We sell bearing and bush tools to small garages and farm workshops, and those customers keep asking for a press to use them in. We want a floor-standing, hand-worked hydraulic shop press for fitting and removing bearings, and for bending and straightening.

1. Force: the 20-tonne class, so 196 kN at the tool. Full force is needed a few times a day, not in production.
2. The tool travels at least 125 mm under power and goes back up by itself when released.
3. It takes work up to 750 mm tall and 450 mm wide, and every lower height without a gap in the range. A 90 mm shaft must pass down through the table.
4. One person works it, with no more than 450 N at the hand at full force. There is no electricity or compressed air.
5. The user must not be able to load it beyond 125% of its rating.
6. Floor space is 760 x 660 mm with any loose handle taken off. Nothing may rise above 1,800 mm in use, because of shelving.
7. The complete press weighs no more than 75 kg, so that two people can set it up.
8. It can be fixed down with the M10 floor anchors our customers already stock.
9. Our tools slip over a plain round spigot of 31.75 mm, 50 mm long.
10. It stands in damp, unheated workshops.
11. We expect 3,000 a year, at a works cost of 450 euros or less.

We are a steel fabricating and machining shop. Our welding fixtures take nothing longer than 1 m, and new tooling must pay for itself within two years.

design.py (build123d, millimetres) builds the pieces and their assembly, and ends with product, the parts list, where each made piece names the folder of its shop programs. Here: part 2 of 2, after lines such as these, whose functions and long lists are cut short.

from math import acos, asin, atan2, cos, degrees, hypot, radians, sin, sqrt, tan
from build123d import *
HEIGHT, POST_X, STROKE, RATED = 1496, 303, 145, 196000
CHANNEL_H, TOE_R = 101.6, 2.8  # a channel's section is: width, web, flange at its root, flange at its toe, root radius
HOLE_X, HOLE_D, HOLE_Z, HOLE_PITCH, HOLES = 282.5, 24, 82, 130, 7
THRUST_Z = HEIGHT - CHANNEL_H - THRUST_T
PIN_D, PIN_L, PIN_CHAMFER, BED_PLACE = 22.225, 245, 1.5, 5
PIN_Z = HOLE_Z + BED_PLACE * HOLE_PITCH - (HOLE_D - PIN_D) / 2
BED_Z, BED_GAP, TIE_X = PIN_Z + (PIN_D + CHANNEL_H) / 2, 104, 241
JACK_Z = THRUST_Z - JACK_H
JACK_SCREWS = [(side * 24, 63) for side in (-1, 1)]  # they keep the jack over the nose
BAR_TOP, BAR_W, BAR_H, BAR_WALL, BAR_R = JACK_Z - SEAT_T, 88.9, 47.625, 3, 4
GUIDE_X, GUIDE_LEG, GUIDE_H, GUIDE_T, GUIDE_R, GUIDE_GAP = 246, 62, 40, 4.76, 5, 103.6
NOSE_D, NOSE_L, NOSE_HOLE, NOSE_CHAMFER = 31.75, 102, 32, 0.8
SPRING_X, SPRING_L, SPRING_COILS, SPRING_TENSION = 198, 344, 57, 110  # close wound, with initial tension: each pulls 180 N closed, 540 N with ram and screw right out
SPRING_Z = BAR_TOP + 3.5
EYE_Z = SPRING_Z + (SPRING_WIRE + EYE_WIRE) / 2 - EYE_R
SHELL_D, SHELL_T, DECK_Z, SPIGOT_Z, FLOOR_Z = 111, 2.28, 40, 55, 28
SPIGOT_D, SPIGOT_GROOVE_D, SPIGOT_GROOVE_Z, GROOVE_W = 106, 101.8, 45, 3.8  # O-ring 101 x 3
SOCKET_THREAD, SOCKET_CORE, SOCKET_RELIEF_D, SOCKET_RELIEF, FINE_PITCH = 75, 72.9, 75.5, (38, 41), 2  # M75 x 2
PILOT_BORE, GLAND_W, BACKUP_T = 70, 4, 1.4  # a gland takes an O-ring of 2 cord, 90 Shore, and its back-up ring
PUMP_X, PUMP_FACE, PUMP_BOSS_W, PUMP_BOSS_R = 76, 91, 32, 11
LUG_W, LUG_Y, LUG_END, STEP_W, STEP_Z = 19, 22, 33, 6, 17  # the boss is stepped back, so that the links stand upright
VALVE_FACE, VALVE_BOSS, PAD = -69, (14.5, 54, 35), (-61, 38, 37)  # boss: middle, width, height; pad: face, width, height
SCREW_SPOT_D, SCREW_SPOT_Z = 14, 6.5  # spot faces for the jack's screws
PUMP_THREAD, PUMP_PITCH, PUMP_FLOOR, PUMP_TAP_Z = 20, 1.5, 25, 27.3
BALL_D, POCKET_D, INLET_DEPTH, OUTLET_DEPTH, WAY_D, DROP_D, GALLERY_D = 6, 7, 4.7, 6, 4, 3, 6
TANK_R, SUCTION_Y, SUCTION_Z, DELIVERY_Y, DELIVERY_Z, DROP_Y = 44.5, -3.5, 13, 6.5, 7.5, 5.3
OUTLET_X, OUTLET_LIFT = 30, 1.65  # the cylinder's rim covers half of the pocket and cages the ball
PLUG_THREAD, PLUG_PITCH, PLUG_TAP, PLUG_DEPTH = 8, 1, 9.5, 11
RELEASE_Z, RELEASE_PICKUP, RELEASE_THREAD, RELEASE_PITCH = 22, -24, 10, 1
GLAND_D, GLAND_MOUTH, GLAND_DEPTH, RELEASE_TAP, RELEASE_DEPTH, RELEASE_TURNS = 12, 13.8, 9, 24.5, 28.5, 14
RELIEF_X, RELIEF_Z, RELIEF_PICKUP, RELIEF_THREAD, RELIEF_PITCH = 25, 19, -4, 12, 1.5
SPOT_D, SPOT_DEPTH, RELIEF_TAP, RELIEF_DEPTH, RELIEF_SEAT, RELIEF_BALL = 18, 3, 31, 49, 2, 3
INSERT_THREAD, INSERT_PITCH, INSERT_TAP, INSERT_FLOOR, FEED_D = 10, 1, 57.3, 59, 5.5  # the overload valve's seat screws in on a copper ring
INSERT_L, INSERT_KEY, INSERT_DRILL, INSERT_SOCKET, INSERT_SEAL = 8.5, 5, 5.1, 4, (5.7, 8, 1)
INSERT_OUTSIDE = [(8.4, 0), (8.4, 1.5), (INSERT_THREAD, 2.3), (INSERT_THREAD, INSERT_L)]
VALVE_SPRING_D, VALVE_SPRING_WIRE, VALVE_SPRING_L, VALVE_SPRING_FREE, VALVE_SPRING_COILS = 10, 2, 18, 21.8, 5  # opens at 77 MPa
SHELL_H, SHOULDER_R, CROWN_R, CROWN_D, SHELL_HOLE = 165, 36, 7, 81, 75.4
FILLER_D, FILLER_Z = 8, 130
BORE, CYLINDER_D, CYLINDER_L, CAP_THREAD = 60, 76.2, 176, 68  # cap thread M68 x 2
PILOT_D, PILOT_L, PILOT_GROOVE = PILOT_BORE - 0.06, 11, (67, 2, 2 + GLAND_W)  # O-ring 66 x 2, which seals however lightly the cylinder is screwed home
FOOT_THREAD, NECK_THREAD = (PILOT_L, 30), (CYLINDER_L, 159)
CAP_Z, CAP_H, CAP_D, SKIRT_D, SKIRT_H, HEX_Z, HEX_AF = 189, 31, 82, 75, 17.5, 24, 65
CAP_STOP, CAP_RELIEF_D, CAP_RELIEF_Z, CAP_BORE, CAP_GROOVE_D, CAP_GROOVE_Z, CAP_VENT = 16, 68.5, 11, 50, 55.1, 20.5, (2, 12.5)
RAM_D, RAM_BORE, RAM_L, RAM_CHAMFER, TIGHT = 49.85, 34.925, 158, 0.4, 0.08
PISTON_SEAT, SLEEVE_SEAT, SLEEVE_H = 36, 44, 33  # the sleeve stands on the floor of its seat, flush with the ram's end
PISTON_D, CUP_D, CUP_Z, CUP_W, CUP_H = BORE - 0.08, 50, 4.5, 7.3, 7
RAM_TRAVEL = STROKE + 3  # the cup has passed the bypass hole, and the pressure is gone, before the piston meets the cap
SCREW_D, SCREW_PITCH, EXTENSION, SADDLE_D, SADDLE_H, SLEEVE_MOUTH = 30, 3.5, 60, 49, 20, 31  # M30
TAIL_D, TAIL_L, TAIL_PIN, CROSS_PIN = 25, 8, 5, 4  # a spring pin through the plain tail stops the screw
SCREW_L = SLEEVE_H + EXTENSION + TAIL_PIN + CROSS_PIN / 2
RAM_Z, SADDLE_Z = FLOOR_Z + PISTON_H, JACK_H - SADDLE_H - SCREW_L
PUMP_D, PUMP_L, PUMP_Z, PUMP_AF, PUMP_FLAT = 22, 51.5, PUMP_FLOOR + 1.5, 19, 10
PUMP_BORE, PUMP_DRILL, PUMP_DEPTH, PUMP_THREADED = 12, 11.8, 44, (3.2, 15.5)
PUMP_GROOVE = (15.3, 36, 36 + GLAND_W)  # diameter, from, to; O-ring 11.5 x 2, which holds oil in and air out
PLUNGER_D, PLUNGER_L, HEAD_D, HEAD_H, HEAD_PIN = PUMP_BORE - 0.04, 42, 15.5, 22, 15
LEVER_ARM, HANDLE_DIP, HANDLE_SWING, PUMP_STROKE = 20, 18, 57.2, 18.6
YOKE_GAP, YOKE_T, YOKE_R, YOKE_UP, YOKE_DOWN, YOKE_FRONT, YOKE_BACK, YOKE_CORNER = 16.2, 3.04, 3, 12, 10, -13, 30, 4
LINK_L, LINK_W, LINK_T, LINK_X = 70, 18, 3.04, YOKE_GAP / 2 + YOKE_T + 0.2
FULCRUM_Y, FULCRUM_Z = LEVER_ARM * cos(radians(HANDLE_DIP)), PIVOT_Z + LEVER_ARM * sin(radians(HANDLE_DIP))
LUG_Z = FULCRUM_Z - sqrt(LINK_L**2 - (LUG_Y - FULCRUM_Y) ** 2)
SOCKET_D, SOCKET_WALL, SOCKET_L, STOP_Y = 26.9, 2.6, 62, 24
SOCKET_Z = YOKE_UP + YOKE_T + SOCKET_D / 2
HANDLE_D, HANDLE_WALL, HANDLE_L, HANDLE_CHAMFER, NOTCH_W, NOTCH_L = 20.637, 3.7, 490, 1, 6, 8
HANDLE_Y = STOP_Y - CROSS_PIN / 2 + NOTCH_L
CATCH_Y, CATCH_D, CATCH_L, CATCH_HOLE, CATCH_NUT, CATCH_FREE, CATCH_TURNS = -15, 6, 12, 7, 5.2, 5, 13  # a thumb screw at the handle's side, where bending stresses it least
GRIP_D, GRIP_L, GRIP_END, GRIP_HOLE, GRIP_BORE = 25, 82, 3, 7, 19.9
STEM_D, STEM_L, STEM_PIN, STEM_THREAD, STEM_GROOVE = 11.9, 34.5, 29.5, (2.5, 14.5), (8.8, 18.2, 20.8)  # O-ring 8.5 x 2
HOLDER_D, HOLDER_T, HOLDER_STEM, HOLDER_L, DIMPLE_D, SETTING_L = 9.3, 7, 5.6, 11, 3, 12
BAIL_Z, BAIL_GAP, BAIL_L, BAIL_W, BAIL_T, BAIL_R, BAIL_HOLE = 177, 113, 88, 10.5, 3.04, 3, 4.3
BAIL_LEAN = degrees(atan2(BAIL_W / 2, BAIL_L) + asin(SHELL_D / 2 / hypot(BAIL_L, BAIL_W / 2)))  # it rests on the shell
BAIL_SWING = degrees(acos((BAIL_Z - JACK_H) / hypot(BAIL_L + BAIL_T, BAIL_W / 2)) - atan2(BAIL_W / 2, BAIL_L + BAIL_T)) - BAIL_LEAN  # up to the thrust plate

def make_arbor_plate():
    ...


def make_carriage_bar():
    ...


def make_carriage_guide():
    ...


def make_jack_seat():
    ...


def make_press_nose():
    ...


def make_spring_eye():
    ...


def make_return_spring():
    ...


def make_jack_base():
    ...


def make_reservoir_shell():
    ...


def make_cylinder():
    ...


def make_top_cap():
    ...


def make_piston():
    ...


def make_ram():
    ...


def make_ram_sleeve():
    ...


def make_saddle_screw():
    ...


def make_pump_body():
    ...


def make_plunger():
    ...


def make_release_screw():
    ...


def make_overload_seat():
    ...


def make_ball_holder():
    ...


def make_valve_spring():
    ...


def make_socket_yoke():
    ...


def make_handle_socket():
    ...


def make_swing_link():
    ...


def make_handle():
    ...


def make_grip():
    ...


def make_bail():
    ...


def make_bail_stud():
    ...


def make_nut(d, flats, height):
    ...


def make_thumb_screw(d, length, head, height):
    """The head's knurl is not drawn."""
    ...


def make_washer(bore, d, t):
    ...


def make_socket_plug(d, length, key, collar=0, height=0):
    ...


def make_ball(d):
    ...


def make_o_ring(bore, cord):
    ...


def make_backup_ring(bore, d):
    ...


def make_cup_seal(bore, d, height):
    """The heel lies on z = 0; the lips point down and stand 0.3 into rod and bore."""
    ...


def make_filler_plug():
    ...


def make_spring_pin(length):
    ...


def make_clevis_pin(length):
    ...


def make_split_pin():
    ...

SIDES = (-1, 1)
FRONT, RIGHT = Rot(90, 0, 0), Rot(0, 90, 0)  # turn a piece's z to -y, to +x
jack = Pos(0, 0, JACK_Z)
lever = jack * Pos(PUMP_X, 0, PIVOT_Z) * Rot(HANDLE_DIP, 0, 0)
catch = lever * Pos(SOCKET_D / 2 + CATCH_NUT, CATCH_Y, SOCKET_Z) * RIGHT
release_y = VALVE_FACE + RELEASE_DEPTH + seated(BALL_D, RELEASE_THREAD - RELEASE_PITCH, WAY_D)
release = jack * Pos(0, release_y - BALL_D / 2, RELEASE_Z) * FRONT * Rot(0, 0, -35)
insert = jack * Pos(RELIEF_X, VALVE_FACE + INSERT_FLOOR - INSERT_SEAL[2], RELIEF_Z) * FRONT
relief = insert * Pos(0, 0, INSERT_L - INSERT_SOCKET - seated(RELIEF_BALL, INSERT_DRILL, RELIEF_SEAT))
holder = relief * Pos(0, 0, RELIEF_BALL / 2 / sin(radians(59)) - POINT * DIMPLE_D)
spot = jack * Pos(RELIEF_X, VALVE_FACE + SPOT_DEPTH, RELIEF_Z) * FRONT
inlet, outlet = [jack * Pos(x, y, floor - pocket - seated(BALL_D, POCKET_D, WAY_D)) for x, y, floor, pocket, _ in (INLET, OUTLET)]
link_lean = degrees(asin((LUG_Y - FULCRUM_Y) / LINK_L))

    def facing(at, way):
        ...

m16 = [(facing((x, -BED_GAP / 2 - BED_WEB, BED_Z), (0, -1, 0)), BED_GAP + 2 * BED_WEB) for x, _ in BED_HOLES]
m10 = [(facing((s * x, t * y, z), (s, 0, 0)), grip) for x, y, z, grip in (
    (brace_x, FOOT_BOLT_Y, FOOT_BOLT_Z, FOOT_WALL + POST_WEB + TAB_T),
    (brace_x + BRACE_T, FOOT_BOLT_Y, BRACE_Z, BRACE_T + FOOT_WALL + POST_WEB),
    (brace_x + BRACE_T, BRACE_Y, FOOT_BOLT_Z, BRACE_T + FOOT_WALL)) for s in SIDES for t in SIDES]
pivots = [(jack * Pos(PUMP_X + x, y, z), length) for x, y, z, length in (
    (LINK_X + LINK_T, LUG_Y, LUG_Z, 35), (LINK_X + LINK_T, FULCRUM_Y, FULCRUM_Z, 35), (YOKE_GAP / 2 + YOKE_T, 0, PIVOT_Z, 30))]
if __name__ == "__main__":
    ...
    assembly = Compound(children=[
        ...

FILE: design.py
        *[Location((0, 0, BED_Z + CHANNEL_H / 2), (0, 0, turn)) * make_arbor_plate() for turn in (180, 0)],  # Arbor plate
        Pos(0, 0, BAR_TOP - BAR_H / 2) * make_carriage_bar(),  # Carriage bar-1
        *[facing((s * GUIDE_X, 0, BAR_TOP - GUIDE_H / 2), (s, 0, 0)) * make_carriage_guide() for s in SIDES],  # Carriage guide
        Pos(0, 0, BAR_TOP) * make_jack_seat(),  # Jack seat-1
        Pos(0, 0, BAR_TOP - NOSE_L) * make_press_nose(),  # Press nose-1
        *[Pos(s * SPRING_X, 0, EYE_Z) * make_spring_eye() for s in SIDES],  # Spring eye
        *[Location((s * SPRING_X, 0, SPRING_Z), (0, 0, 90 - 90 * s)) * make_return_spring() for s in SIDES],  # Return spring
        jack * make_jack_base(),  # Jack base-1
        *[jack * Pos(x, y, SCREW_SPOT_Z) * make_socket_plug(8, 25, 6, 13, 8) for x, y in JACK_SCREWS],  # Jack screw
        *[Pos(x, y, BAR_TOP - 6.8) * make_nut(8, 13, 6.8) for x, y in JACK_SCREWS],  # Nut M8
        inlet * make_ball(BALL_D),  # Valve ball-1
        outlet * make_ball(BALL_D),  # Valve ball-2
        release * Pos(0, 0, -BALL_D / 2) * make_ball(BALL_D),  # Valve ball-3
        *[jack * Pos(PUMP_FACE, y, z) * RIGHT * make_socket_plug(PLUG_THREAD, 8, 4) for y, z in ((SUCTION_Y, SUCTION_Z), (DELIVERY_Y, DELIVERY_Z))],  # Gallery plug
        release * make_release_screw(),  # Release screw-1
        release * Pos(0, 0, sum(STEM_GROOVE[1:]) / 2) * make_o_ring(8.5, 2),  # Stem O-ring-1
        release * Pos(0, 0, STEM_PIN) * RIGHT * make_spring_pin(20),  # Release pin-1
        insert * Pos(0, 0, -INSERT_SEAL[2]) * make_washer(*INSERT_SEAL),  # Seat seal-1
        insert * make_overload_seat(),  # Overload seat-1
        relief * make_ball(RELIEF_BALL),  # Overload ball-1
        holder * make_ball_holder(),  # Ball holder-1
        holder * Pos(0, 0, HOLDER_T) * make_valve_spring(),  # Valve spring-1
        holder * Pos(0, 0, HOLDER_T + VALVE_SPRING_L + SETTING_L) * make_socket_plug(RELIEF_THREAD, SETTING_L, 6),  # Setting screw-1
        spot * make_washer(12.2, 16, 1.5),  # Plug seal-1
        spot * Pos(0, 0, 1.5) * make_socket_plug(RELIEF_THREAD, 12, 6, 17, 3),  # Valve plug-1
        jack * Pos(0, 0, FLOOR_Z) * make_cylinder(),  # Cylinder-1
        jack * Pos(0, 0, FLOOR_Z + PILOT_GROOVE[1] + (GLAND_W - BACKUP_T) / 2) * make_o_ring(66, 2),  # Cylinder O-ring-1
        jack * Pos(0, 0, FLOOR_Z + PILOT_GROOVE[2] - BACKUP_T) * make_backup_ring(PILOT_GROOVE[0], PILOT_BORE),  # Cylinder back-up ring-1
        jack * Pos(0, 0, FLOOR_Z) * make_piston(),  # Piston-1
        jack * Pos(0, 0, FLOOR_Z + CUP_Z + CUP_W) * make_cup_seal(CUP_D, BORE, CUP_H),  # Piston seal-1
        jack * Pos(0, 0, RAM_Z) * make_ram(),  # Ram-1
        jack * Pos(0, 0, RAM_Z + RAM_L - SLEEVE_H) * make_ram_sleeve(),  # Ram sleeve-1
        jack * Pos(0, 0, SADDLE_Z) * make_saddle_screw(),  # Saddle screw-1
        jack * Pos(0, 0, SADDLE_Z + TAIL_PIN) * RIGHT * make_spring_pin(32),  # Stop pin-1
        jack * Pos(0, 0, SPIGOT_GROOVE_Z + GROOVE_W / 2) * make_o_ring(101, 3),  # Shell O-ring-1
        jack * Pos(0, 0, DECK_Z) * make_reservoir_shell(),  # Reservoir shell-1
        jack * facing((0, SHELL_D / 2, DECK_Z + FILLER_Z), (0, 1, 0)) * make_filler_plug(),  # Filler plug-1
        jack * Location((0, 0, BAIL_Z), (BAIL_LEAN, 0, 0)) * make_bail(),  # Bail-1
        *[jack * facing((s * SHELL_D / 2, 0, BAIL_Z), (s, 0, 0)) * make_bail_stud() for s in SIDES],  # Bail stud
        jack * Pos(0, 0, DECK_Z + SHELL_H) * make_washer(SKIRT_D, CROWN_D, 1.5),  # Cap seal-1
        jack * Location((0, 0, CAP_Z), (0, 0, 15)) * make_top_cap(),  # Top cap-1
        jack * Pos(0, 0, CAP_Z + CAP_GROOVE_Z + GROOVE_W / 2) * make_o_ring(49.5, 3),  # Ram O-ring-1
        jack * Pos(PUMP_X, 0, PUMP_FLOOR) * make_washer(14.2, 18, 1.5),  # Pump seal-1
        jack * Pos(PUMP_X, 0, PUMP_Z) * make_pump_body(),  # Pump body-1
        jack * Pos(PUMP_X, 0, PUMP_Z + PUMP_L - PLUNGER_L) * make_plunger(),  # Plunger-1
        jack * Pos(PUMP_X, 0, PUMP_Z + PUMP_GROOVE[1] + (GLAND_W - BACKUP_T) / 2) * make_o_ring(11.5, 2),  # Plunger O-ring-1
        jack * Pos(PUMP_X, 0, PUMP_Z + PUMP_GROOVE[2] - BACKUP_T) * make_backup_ring(PUMP_BORE, PUMP_GROOVE[0]),  # Plunger back-up ring-1
        *[jack * facing((PUMP_X + x, (LUG_Y + FULCRUM_Y) / 2, (LUG_Z + FULCRUM_Z) / 2), (1, 0, 0)) * Rot(0, 0, 90 + link_lean) * make_swing_link() for x in (-LINK_X - LINK_T, LINK_X)],  # Swing link
        *[place * RIGHT * make_clevis_pin(length) for place, length in pivots[:2]],  # Link pin
        *[place * RIGHT * make_clevis_pin(length) for place, length in pivots[2:]],  # Plunger pin
        lever * Pos(-YOKE_GAP / 2 - YOKE_T - 1.6, 0, 0) * RIGHT * make_washer(8.4, 16, 1.6),  # Washer M8-1
        *[place * Pos(3.5 - length, 0, 0) * make_split_pin() for place, length in pivots],  # Split pin
        lever * make_socket_yoke(),  # Socket yoke-1
        lever * Pos(0, 0, SOCKET_Z) * FRONT * make_handle_socket(),  # Handle socket-1
        lever * Pos(0, STOP_Y, SOCKET_Z) * RIGHT * make_spring_pin(26),  # Socket pin-1
        catch * Pos(0, 0, -CATCH_NUT) * make_nut(CATCH_D, 10, CATCH_NUT),  # Catch nut-1
        catch * make_thumb_screw(CATCH_D, CATCH_L, 16, 8),  # Catch screw-1
        lever * Pos(0, HANDLE_Y, SOCKET_Z) * FRONT * make_handle(),  # Handle-1
        lever * Pos(0, HANDLE_Y - HANDLE_L + GRIP_L - GRIP_END, SOCKET_Z) * FRONT * make_grip(),  # Grip-1
    ])

    ORANGE, JACK_ORANGE = "#fa5a28 paint", "#f8741e paint"  # the frame, handle and arbor plates are powder coated
    S235, S355, C45, ALLOY = "mild steel S235", "structural steel S355", "steel C45", "alloy steel 42CrMo4"  # the alloy is bought quenched and tempered
    X, Y, Z = Vector(1, 0, 0), Vector(0, 1, 0), Vector(0, 0, 1)
    handle_way = -Plane(lever).y_dir

    def copies(name, *numbers):
        return [f"{name}-{n}" for n in numbers or (1, 2)]

    def thread(male, d, pitch, start, end):
        start, end = [(0, 0, p) if isinstance(p, (int, float)) else p for p in (start, end)]
        return {"male": male, "d": d, "pitch": pitch, "from": start, "to": end}

    def put(names, way, travel):
        return {"put": [names] if isinstance(names, str) else names, "from": way, "travel": travel}

    def group(name, first, *steps):
        return {"group": name, "steps": [{"put": [first]}, *steps]}

    def bolted(bolt, size, places, numbers, travel, first=0):
        """Each bolt goes in from outside, its washer and nut from the other side."""
        ways = {n: Plane(places[n - 1][0]).z_dir for n in numbers}
        return [step for n, way in ways.items() for step in (put(f"{bolt}-{n - first}", way, travel), put(f"Washer {size}-{n}", -way, 25), put(f"Nut {size}-{n}", -way, 22))]

    def joint(name, kind, on, moves, at, axis, limits, **more):
        return {"name": name, "type": kind, "on": on, "moves": moves, "at": at, "axis": axis, "range": limits, **more}

    def in_jack(x, y, z):
        return (x, y, JACK_Z + z)

    made = {
        **dict.fromkeys(("Post", "Beam channel", "Bed channel", "Bridge", "Beam cover", "Thrust plate", "Jack seat"), (S355, ORANGE)),
        **dict.fromkeys(("Foot", "Brace", "Spreader", "Spreader tab", "Locator ring", "Spring rod", "Carriage bar", "Carriage guide", "Spring eye"), (S235, ORANGE)),
        **dict.fromkeys(("Swing link", "Socket yoke", "Handle socket", "Bail"), (S355, JACK_ORANGE)),
        **dict.fromkeys(("Top cap", "Pump body", "Release screw"), (C45, JACK_ORANGE)),
        **dict.fromkeys(("Ram sleeve", "Saddle screw"), (ALLOY, "blackened steel")),
        "Bed spacer": (S355, "zinc steel"), "Overload seat": (ALLOY, "steel"),
        "Cylinder": (ALLOY, "steel"), "Ram": (ALLOY, "chrome"), "Press nose": (ALLOY, "steel"), "Bed pin": (ALLOY, "zinc steel"),
        "Plunger": (ALLOY, JACK_ORANGE), "Ball holder": (C45, "steel"), "Handle": (C45, ORANGE), "Arbor plate": ("wear steel 450 HB", "black paint"),
        "Reservoir shell": ("steel DC01", JACK_ORANGE),
        "Return spring": ("spring steel", "black paint"), "Valve spring": ("spring steel", "steel"),
        "Jack base": ("ductile iron", JACK_ORANGE), "Piston": ("ductile iron GJS-600", "steel"),
        "Bail stud": ("cold-heading steel C10C", JACK_ORANGE), "Grip": ("rubber NBR", "black rubber"),
    }
    threads = {
        "Jack base": [thread(False, SOCKET_THREAD, FINE_PITCH, SOCKET_RELIEF[1], SPIGOT_Z),
                      thread(False, PUMP_THREAD, PUMP_PITCH, (PUMP_X, 0, PUMP_TAP_Z), (PUMP_X, 0, DECK_Z)),
                      thread(False, RELEASE_THREAD, RELEASE_PITCH, *[(0, VALVE_FACE + s, RELEASE_Z) for s in (GLAND_DEPTH, RELEASE_TAP)]),
                      thread(False, INSERT_THREAD, INSERT_PITCH, *[(RELIEF_X, VALVE_FACE + s, RELIEF_Z) for s in (RELIEF_DEPTH, INSERT_TAP)])],
        "Overload seat": [thread(True, INSERT_THREAD, INSERT_PITCH, INSERT_OUTSIDE[1][1], INSERT_L)],
        "Cylinder": [thread(True, SOCKET_THREAD, FINE_PITCH, *FOOT_THREAD), thread(True, CAP_THREAD, FINE_PITCH, *NECK_THREAD)],
        "Top cap": [thread(False, CAP_THREAD, FINE_PITCH, 0, CAP_RELIEF_Z)],
        "Pump body": [thread(True, PUMP_THREAD, PUMP_PITCH, *PUMP_THREADED)],
        "Release screw": [thread(True, RELEASE_THREAD, RELEASE_PITCH, *STEM_THREAD)],
        "Ram sleeve": [thread(False, SCREW_D, SCREW_PITCH, 0, SLEEVE_H)],
        "Saddle screw": [thread(True, SCREW_D, SCREW_PITCH, TAIL_L, SCREW_L)],
    }

    tank, pump, under_ram = in_jack(TANK_R, SUCTION_Y, SPIGOT_Z + 5), in_jack(PUMP_X, 0, PUMP_Z + 6), in_jack(0, RELEASE_PICKUP, FLOOR_Z + 1)

    product = {
        "name": "20 t H-frame hydraulic shop press",
        "yearly": 3000,
        "pieces": {
            **{name: {"folder": name.lower().replace(" ", "_"), "material": material, "finish": finish, **({"threads": threads[name]} if name in threads else {})} for name, (material, finish) in made.items()},
            **{name: {"bought": size, "finish": "zinc steel"} for name, size in {
                "Beam bolt": "ISO4017 M16x35", "Beam nut": "ISO4032 M16", "Tie bolt": "ISO4017 M16x150", "Nut M16": "ISO4032 M16", "Washer M16": "ISO7089 M16",
                "Jack screw": "ISO4762 M8x25", "Nut M8": "ISO4032 M8",
                "Post bolt": "ISO4017 M10x30", "Foot bolt": "ISO4017 M10x25", "Nut M10": "ISO4032 M10", "Washer M10": "ISO7089 M10", "Washer M8": "ISO7089 M8"}.items()},  # bolts and nuts of class 8.8 and 8
            "Valve ball": {"bought": "BALL 6"}, "Overload ball": {"bought": "BALL 3"},
            **{name: {"bought": size, "material": "rubber NBR"} for name, size in {"Shell O-ring": "ORING 101x3", "Ram O-ring": "ORING 49.5x3", "Stem O-ring": "ORING 8.5x2", "Cylinder O-ring": "ORING 66x2"}.items()},
            "Plunger O-ring": {"bought": "ORING 11.5x2", "material": "rubber PU"},
            "Cylinder back-up ring": {"bought": "split back-up ring 67 x 70 x 1.4, nylon", "material": "PA6", "finish": "white plastic", "grams": 0.5, "flexible": True},
            "Plunger back-up ring": {"bought": "split back-up ring 12 x 15.3 x 1.4, nylon", "material": "PA6", "finish": "white plastic", "grams": 0.1, "flexible": True},
            "Packing washer": {"bought": "thick washer DIN 7349 10.5 x 25 x 4", "material": "steel", "finish": "zinc steel", "grams": 13},
            # tapered and set in thread sealant, but drawn parallel
            "Gallery plug": {"bought": "taper screw plug DIN906 M8x1, steel, hexagon socket 4", "material": "steel", "finish": "blackened steel", "grams": 2.5, "threads": [{**thread(True, PLUG_THREAD, PLUG_PITCH, 0, -8), "taper": "1:16"}]},
            "Valve plug": {"bought": "screw plug DIN908 M12x1.5, steel, hexagon socket 6", "material": "steel", "finish": JACK_ORANGE, "grams": 13, "threads": [thread(True, RELIEF_THREAD, RELIEF_PITCH, 0, -12)]},
            "Setting screw": {"bought": "socket set screw DIN 913 M12x1.5 x 12, with locking patch", "material": "steel", "finish": "blackened steel", "grams": 8, "threads": [thread(True, RELIEF_THREAD, RELIEF_PITCH, 0, -SETTING_L)]},
            "Plug seal": {"bought": "flat sealing ring DIN 7603 12 x 16 x 1.5, copper, for M12", "material": "copper, annealed", "finish": "copper", "grams": 1.1},
            "Pump seal": {"bought": "flat sealing ring DIN 7603 14 x 18 x 1.5, copper, for M14", "material": "copper, annealed", "finish": "copper", "grams": 1.3},
            "Seat seal": {"bought": "flat sealing ring DIN 7603 5.5 x 8 x 1, copper", "material": "copper, annealed", "finish": "copper", "grams": 0.2},
            "Cap seal": {"bought": "flat sealing ring 75 x 81 x 1.5, nylon", "material": "PA6", "finish": "white plastic", "grams": 1.3},
            "Piston seal": {"bought": "hydraulic jack piston seal 50 x 60 x 7, polyurethane u-cup, 800 bar", "material": "rubber PU", "finish": "blue", "grams": 6},
            "Catch nut": {"bought": "ISO4032 M6", "finish": JACK_ORANGE},
            "Catch screw": {"bought": "knurled thumb screw M6 x 12, steel, head 16 x 8", "material": "steel", "finish": "zinc steel", "grams": 15, "threads": [thread(True, CATCH_D, 1, 0, -CATCH_L)]},
            "Filler plug": {"bought": "rubber oil filler plug for an 8 mm hole", "material": "rubber NBR", "finish": "black rubber", "grams": 1},
            # spring pins are 0.4 larger when free, and drawn as fitted
            "Stop pin": {"bought": "spring pin ISO 8752 4 x 32", "material": "spring steel", "finish": "steel", "grams": 1.9},
            "Release pin": {"bought": "spring pin ISO 8752 4 x 20", "material": "spring steel", "finish": "zinc steel", "grams": 1.2},
            "Socket pin": {"bought": "spring pin ISO 8752 4 x 26", "material": "spring steel", "finish": JACK_ORANGE, "grams": 1.5},
            "Link pin": {"bought": "clevis pin ISO2341 B 8 x 35, 2 mm cross hole, hardened and tempered, zinc-plated", "material": "alloy steel 42CrMo4", "finish": "zinc steel", "grams": 17},
            "Plunger pin": {"bought": "clevis pin ISO2341 B 8 x 30, 2 mm cross hole, hardened and tempered, zinc-plated", "material": "alloy steel 42CrMo4", "finish": "zinc steel", "grams": 15},
            "Split pin": {"bought": "opened split pin ISO1234 2 x 14, zinc-plated steel", "material": "mild steel", "finish": "zinc steel", "grams": 0.4, "flexible": True},
        },
        "bodies": {
            "frame": ["Post-1"],
            "bed": [*copies("Bed channel"), *copies("Bed spacer"), *copies("Tie bolt"), *copies("Washer M16"), *copies("Nut M16"), *copies("Arbor plate")],
            "left pin": ["Bed pin-1"], "right pin": ["Bed pin-2"],
            "carriage": ["Carriage bar-1", *copies("Carriage guide"), "Jack seat-1", "Press nose-1", *copies("Spring eye"), "Jack base-1", *copies("Gallery plug"), "Valve spring-1", "Setting screw-1",
                         "Plug seal-1", "Valve plug-1", "Seat seal-1", "Overload seat-1", "Cylinder-1", "Shell O-ring-1", "Reservoir shell-1", "Filler plug-1", *copies("Bail stud"), "Cap seal-1", "Top cap-1",
                         "Cylinder O-ring-1", "Cylinder back-up ring-1", "Ram O-ring-1", "Pump seal-1", "Pump body-1", "Plunger O-ring-1", "Plunger back-up ring-1", *copies("Jack screw"), *copies("Nut M8")],
            "ram": ["Ram-1", "Piston-1", "Piston seal-1", "Ram sleeve-1"],
            "saddle": ["Saddle screw-1", "Stop pin-1"],
            "plunger": ["Plunger-1"],
            "link": [*copies("Swing link"), *copies("Link pin"), *copies("Split pin")],  # all three pins are free to turn in their holes
            "socket": ["Socket yoke-1", "Handle socket-1", "Catch nut-1", "Socket pin-1", "Plunger pin-1", "Washer M8-1", "Split pin-3"],
            "handle": ["Handle-1", "Grip-1"],
            "catch": ["Catch screw-1"],
            "release screw": ["Release screw-1", "Stem O-ring-1", "Release pin-1"],
            "inlet ball": ["Valve ball-1"], "outlet ball": ["Valve ball-2"], "release ball": ["Valve ball-3"],
            "overload ball": ["Ball holder-1", "Overload ball-1"],
            "bail": ["Bail-1"],
        },
        "joins": [
            # MIG fillet welds with a throat of 0.7 of the thinner wall, their beads not drawn; the bail's studs are resistance welded, with no bead
            *[[a, b, "weld"] for a in ("Bridge-1", "Beam cover-1", "Thrust plate-1", *copies("Spring rod")) for b in copies("Beam channel")],
            *[[a, "Carriage bar-1", "weld"] for a in (*copies("Carriage guide"), "Press nose-1", "Jack seat-1", *copies("Spring eye"))],
            *[[a, "Spreader-1", "weld"] for a in copies("Spreader tab")],
            *[[a, "Reservoir shell-1", "weld"] for a in copies("Bail stud")],
            ["Bridge-1", "Thrust plate-1", "weld"], ["Locator ring-1", "Thrust plate-1", "weld"], ["Handle socket-1", "Socket yoke-1", "weld"], ["Catch nut-1", "Handle socket-1", "weld"],
            *[[a, b, "rests"] for a in copies("Arbor plate") for b in copies("Bed channel")],
            ["Piston-1", "Ram-1", "press"], ["Ram sleeve-1", "Ram-1", "press"], ["Grip-1", "Handle-1", "press"],
            ["Release pin-1", "Release screw-1", "press"], ["Socket pin-1", "Handle socket-1", "press"], ["Stop pin-1", "Saddle screw-1", "press"],
            ["Filler plug-1", "Reservoir shell-1", "snap"],
        ],
        "joints": [
            joint("press", "slide", "frame", "carriage", in_jack(0, 0, 0), -Z, [0, RAM_TRAVEL + EXTENSION]),
            joint("ram", "slide", "carriage", "ram", in_jack(0, 0, RAM_Z), Z, [0, RAM_TRAVEL], holds_by="load"),  # trapped oil holds it against the springs; it can also turn
            joint("extension", "screw", "ram", "saddle", in_jack(0, 0, RAM_Z + RAM_L), Z, [0, 360 * EXTENSION / SCREW_PITCH], pitch=SCREW_PITCH),
            joint("plunger", "slide", "carriage", "plunger", in_jack(PUMP_X, 0, PUMP_Z + PUMP_L), Z, [0, PUMP_STROKE]),
            joint("pump", "hinge", "plunger", "socket", lever.position, -X, [0, HANDLE_SWING], holds_by="hand"),
            joint("link", "hinge", "carriage", "link", in_jack(PUMP_X, LUG_Y, LUG_Z), X, [-1, 3]),
            joint("handle", "slide", "socket", "handle", (lever * Pos(0, 0, SOCKET_Z)).position, handle_way, [0, 70], after={"catch": 360 * CATCH_FREE}, loose=True),
            joint("catch", "screw", "socket", "catch", catch.position, X, [0, 360 * CATCH_TURNS], pitch=1, comes_out=True),
            joint("release", "screw", "carriage", "release screw", release.position, -Y, [0, RELEASE_TURNS * 360], pitch=RELEASE_PITCH, comes_out=True),
            joint("release ball", "slide", "carriage", "release ball", in_jack(0, release_y, RELEASE_Z), -Y, [0, 1.5]),
            joint("inlet ball", "slide", "carriage", "inlet ball", inlet.position, Z, [0, 1.8], holds_by="load"),
            joint("outlet ball", "slide", "carriage", "outlet ball", outlet.position, Z, [0, OUTLET_LIFT], holds_by="load"),
            joint("overload ball", "slide", "carriage", "overload ball", relief.position, -Y, [0, 0.6], holds_by="load"),
            joint("bail", "hinge", "carriage", "bail", in_jack(0, 0, BAIL_Z), X, [0, BAIL_SWING], holds_by="hand"),
            joint("bed", "slide", "frame", "bed", (0, 0, BED_Z), Z, [-BED_PLACE * HOLE_PITCH, (HOLES - 1 - BED_PLACE) * HOLE_PITCH], after={"left pin": 230, "right pin": 230}, holds_by=["Bed pin-1", "Post-1"], lifts_off=True),
            # the pins lie in the posts and are moved by hand to each of the bed's seven places; here they go with the bed
            *[joint(name, "slide", "bed", name, (s * HOLE_X, 0, PIN_Z), -Y, [0, 230], comes_out=True) for s, name in zip(SIDES, ("left pin", "right pin"))],
        ],
        "loops": [{"between": ["socket", "link"], "at": in_jack(PUMP_X, FULCRUM_Y, FULCRUM_Z), "axis": X}],
        "followers": [{"joint": "press", "between": ["Saddle screw-1", "Thrust plate-1"], "toward": -1},
                      {"joint": "release ball", "between": ["Valve ball-3", "Release screw-1"], "toward": 1}],
        "stops": [{"joint": name, "at": at, "between": pair} for name, at, *pair in (
            ("ram", 0, "Piston-1", "Jack base-1"), ("ram", RAM_TRAVEL, "Piston-1", "Top cap-1"), ("outlet ball", OUTLET_LIFT, "Valve ball-2", "Cylinder-1"),
            ("extension", 0, "Saddle screw-1", "Ram sleeve-1"), ("extension", 360 * EXTENSION / SCREW_PITCH, "Stop pin-1", "Ram sleeve-1"),
            # the handle meets the plate with the jack closed; lower down it rises to 73 degrees, where the plunger meets the link pin
            ("pump", 0, "Plunger-1", "Pump body-1"), ("pump", HANDLE_SWING, "Handle-1", "Thrust plate-1"), ("release", 0, "Release screw-1", "Valve ball-3"),
            ("catch", 0, "Catch screw-1", "Catch nut-1"), ("bail", 0, "Bail-1", "Reservoir shell-1"), ("bail", BAIL_SWING, "Bail-1", "Thrust plate-1"))],
        "springs": [*[{"copy": name, "from": ["carriage", (s * SPRING_X, 0, SPRING_Z)], "to": ["frame", (s * SPRING_X, 0, SPRING_Z + SPRING_L)]} for s, name in zip(SIDES, copies("Return spring"))],
                    {"copy": "Valve spring-1", "from": ["overload ball", (holder * Pos(0, 0, HOLDER_T)).position], "to": ["carriage", (holder * Pos(0, 0, HOLDER_T + VALVE_SPRING_L)).position]}],
        # threaded pieces are screwed in, seals stretched on and the return springs pulled onto their anchors; all move straight here
        "order": [
            group("spreader", "Spreader-1", put("Spreader tab-1", -X, 20), put("Spreader tab-2", X, 20)),
            group("beam", "Bridge-1", put("Beam channel-1", -Y, 20), put(copies("Spring rod"), Y, 20), put("Beam channel-2", Y, 20), put("Thrust plate-1", -Z, 20), put("Locator ring-1", -Z, 20), put("Beam cover-1", Z, 20)),
            group("carriage", "Carriage bar-1", put("Press nose-1", -Z, 60), put("Jack seat-1", Z, 20), put("Carriage guide-1", -X, 20), put("Carriage guide-2", X, 20), put(copies("Spring eye"), Z, 20)),
            group("bed", "Bed channel-1", put(copies("Bed spacer"), Y, 20), put("Bed channel-2", Y, 20), *bolted("Tie bolt", "M16", m16, (1, 2), 160)),
            group("saddle", "Ram sleeve-1", put("Saddle screw-1", Z, 105), put("Stop pin-1", X, 35)),
            group("ram", "Ram-1", put("@saddle", Z, 105), put("Piston-1", -Z, 20), put("Piston seal-1", -Z, 20)),
            group("shell", "Reservoir shell-1", put("Bail-1", Y, 70), put("Bail stud-1", -X, 10), put("Bail stud-2", X, 10)),
            group("cap", "Top cap-1", put("Ram O-ring-1", Z, 15), put("Cap seal-1", -Z, 25)),
            group("release", "Release screw-1", put("Release pin-1", Plane(release).x_dir, 20), put("Stem O-ring-1", Y, 25)),
            group("pump", "Pump body-1", put("Plunger O-ring-1", Z, 20), put("Plunger back-up ring-1", Z, 20)),
            group("cylinder", "Cylinder-1", put("Cylinder back-up ring-1", -Z, 12), put("Cylinder O-ring-1", -Z, 12)),
            group("socket", "Socket yoke-1", put("Handle socket-1", Z, 20), put("Socket pin-1", X, 30), put("Catch nut-1", X, 20)),
            group("jack", "Jack base-1", put(copies("Gallery plug"), X, 15), put(copies("Valve ball"), Z, 40), put("Valve ball-3", -Y, 40), put("@release", -Y, 30),
                  *[put(f"{name}-1", -Y, 70) for name in ("Seat seal", "Overload seat", "Overload ball", "Ball holder", "Valve spring", "Setting screw", "Plug seal", "Valve plug")],
                  put(["Pump seal-1", "Shell O-ring-1"], Z, 30), put("@pump", Z, 30),
                  put("Plunger-1", Z, 50), put("@socket", Z, 30), put("Swing link-1", Y, 60), put("Swing link-2", X, 20), put([*copies("Link pin"), "Plunger pin-1"], X, 40),
                  {"put": ["Washer M8-1"], "path": [[-9, 0, 0], [0, -50, 0]]}, {"put": copies("Split pin", 1, 2, 3), "in_place": "opened"},
                  put("@cylinder", Z, 35), put("@ram", Z, 190), put("@shell", Z, 210), put("@cap", Z, 60), put("Filler plug-1", Y, 12)),
            {"put": ["@spreader"]}, put("Post-1", -X, 60), put("Post-2", X, 60), put("Foot-1", -X, 20), put("Foot-2", X, 20), *bolted("Post bolt", "M10", m10, range(1, 5), 35),
            *[put(copies(name, *numbers), way, 20) for name in ("Packing washer", "Brace") for numbers, way in (((1, 2), -X), ((3, 4), X))],
            *bolted("Post bolt", "M10", m10, range(5, 9), 35), *bolted("Foot bolt", "M10", m10, range(9, 13), 30, first=8),
            put(copies("Bed pin"), -Y, 200), put("@bed", Z, 800), put("@carriage", Z, 500), put("@jack", Z, 400), put(copies("Jack screw"), Z, 30), put(copies("Nut M8"), -Z, 20),
            put("@beam", Z, 150),
            *[step for numbers, way in (((1, 2, 3, 4), -Y), ((5, 6, 7, 8), Y)) for step in (put(copies("Beam bolt", *numbers), way, 75), put(copies("Beam nut", *numbers), -way, 22))],
            put(copies("Return spring"), -Y, 120), put(copies("Arbor plate", 1), Z, 30), put(copies("Arbor plate", 2), Z, 30),
            group("handle", "Handle-1", put("Grip-1", handle_way, 90)), put("@handle", handle_way, 70), put("Catch screw-1", X, 20),
        ],
        "show": [*[{"move": move, "seconds": 0.45} for k in (1, 2, 3, 4) for move in ({"pump": 50}, {"pump": 0, "ram": STROKE * k / 4})],
                 {"move": {"release": 360}, "seconds": 0.6}, {"move": {"ram": 0}, "seconds": 1.3}, {"move": {"release": 0}, "seconds": 0.5}],
        "fills": [{"in": "Reservoir shell-1", "of": "mineral oil", "litres": 0.5}],
        "spec": {
            "size": [682, None, HEIGHT], "grams": 97700,
            "mates": [["Press nose-1", f"press tool spigot {NOSE_D}"]],  # a plain bar, to no standard
            "work": [{"drive": "ram", "by": "fluid", "out": "press", "travel": STROKE, "newtons": RATED, "rated": 1.1 * RATED},
                     {"drive": "pump", "by": "arm", "out": "plunger", "travel": round(PUMP_STROKE), "newtons": RATED * (PUMP_BORE / BORE) ** 2}],
            # the loads on arbor plates and thrust plate act together and close through the posts; they are listed singly
            "loads": [{"joint": "ram", "newtons": RATED}, {"in": "Cylinder-1", "bar": 693}, {"in": "Pump body-1", "bar": 693},
                      *[{"on": name, "newtons": RATED / 2, "way": -Z} for name in copies("Arbor plate")], {"on": "Thrust plate-1", "newtons": RATED, "way": Z, "at": (0, 0, THRUST_Z)}],
            "flows": [{"of": "mineral oil", "bar": 1, "in": tank, "out": pump, "open": {"inlet ball": 1.8}, "shut": {"inlet ball": 0}},
                      {"of": "mineral oil", "bar": 693, "in": pump, "out": under_ram, "open": {"outlet ball": OUTLET_LIFT}, "shut": {"outlet ball": 0}},
                      {"of": "mineral oil", "bar": 693, "in": under_ram, "out": tank, "open": {"release": 540}, "shut": {"release": 0}}],
        },
    }
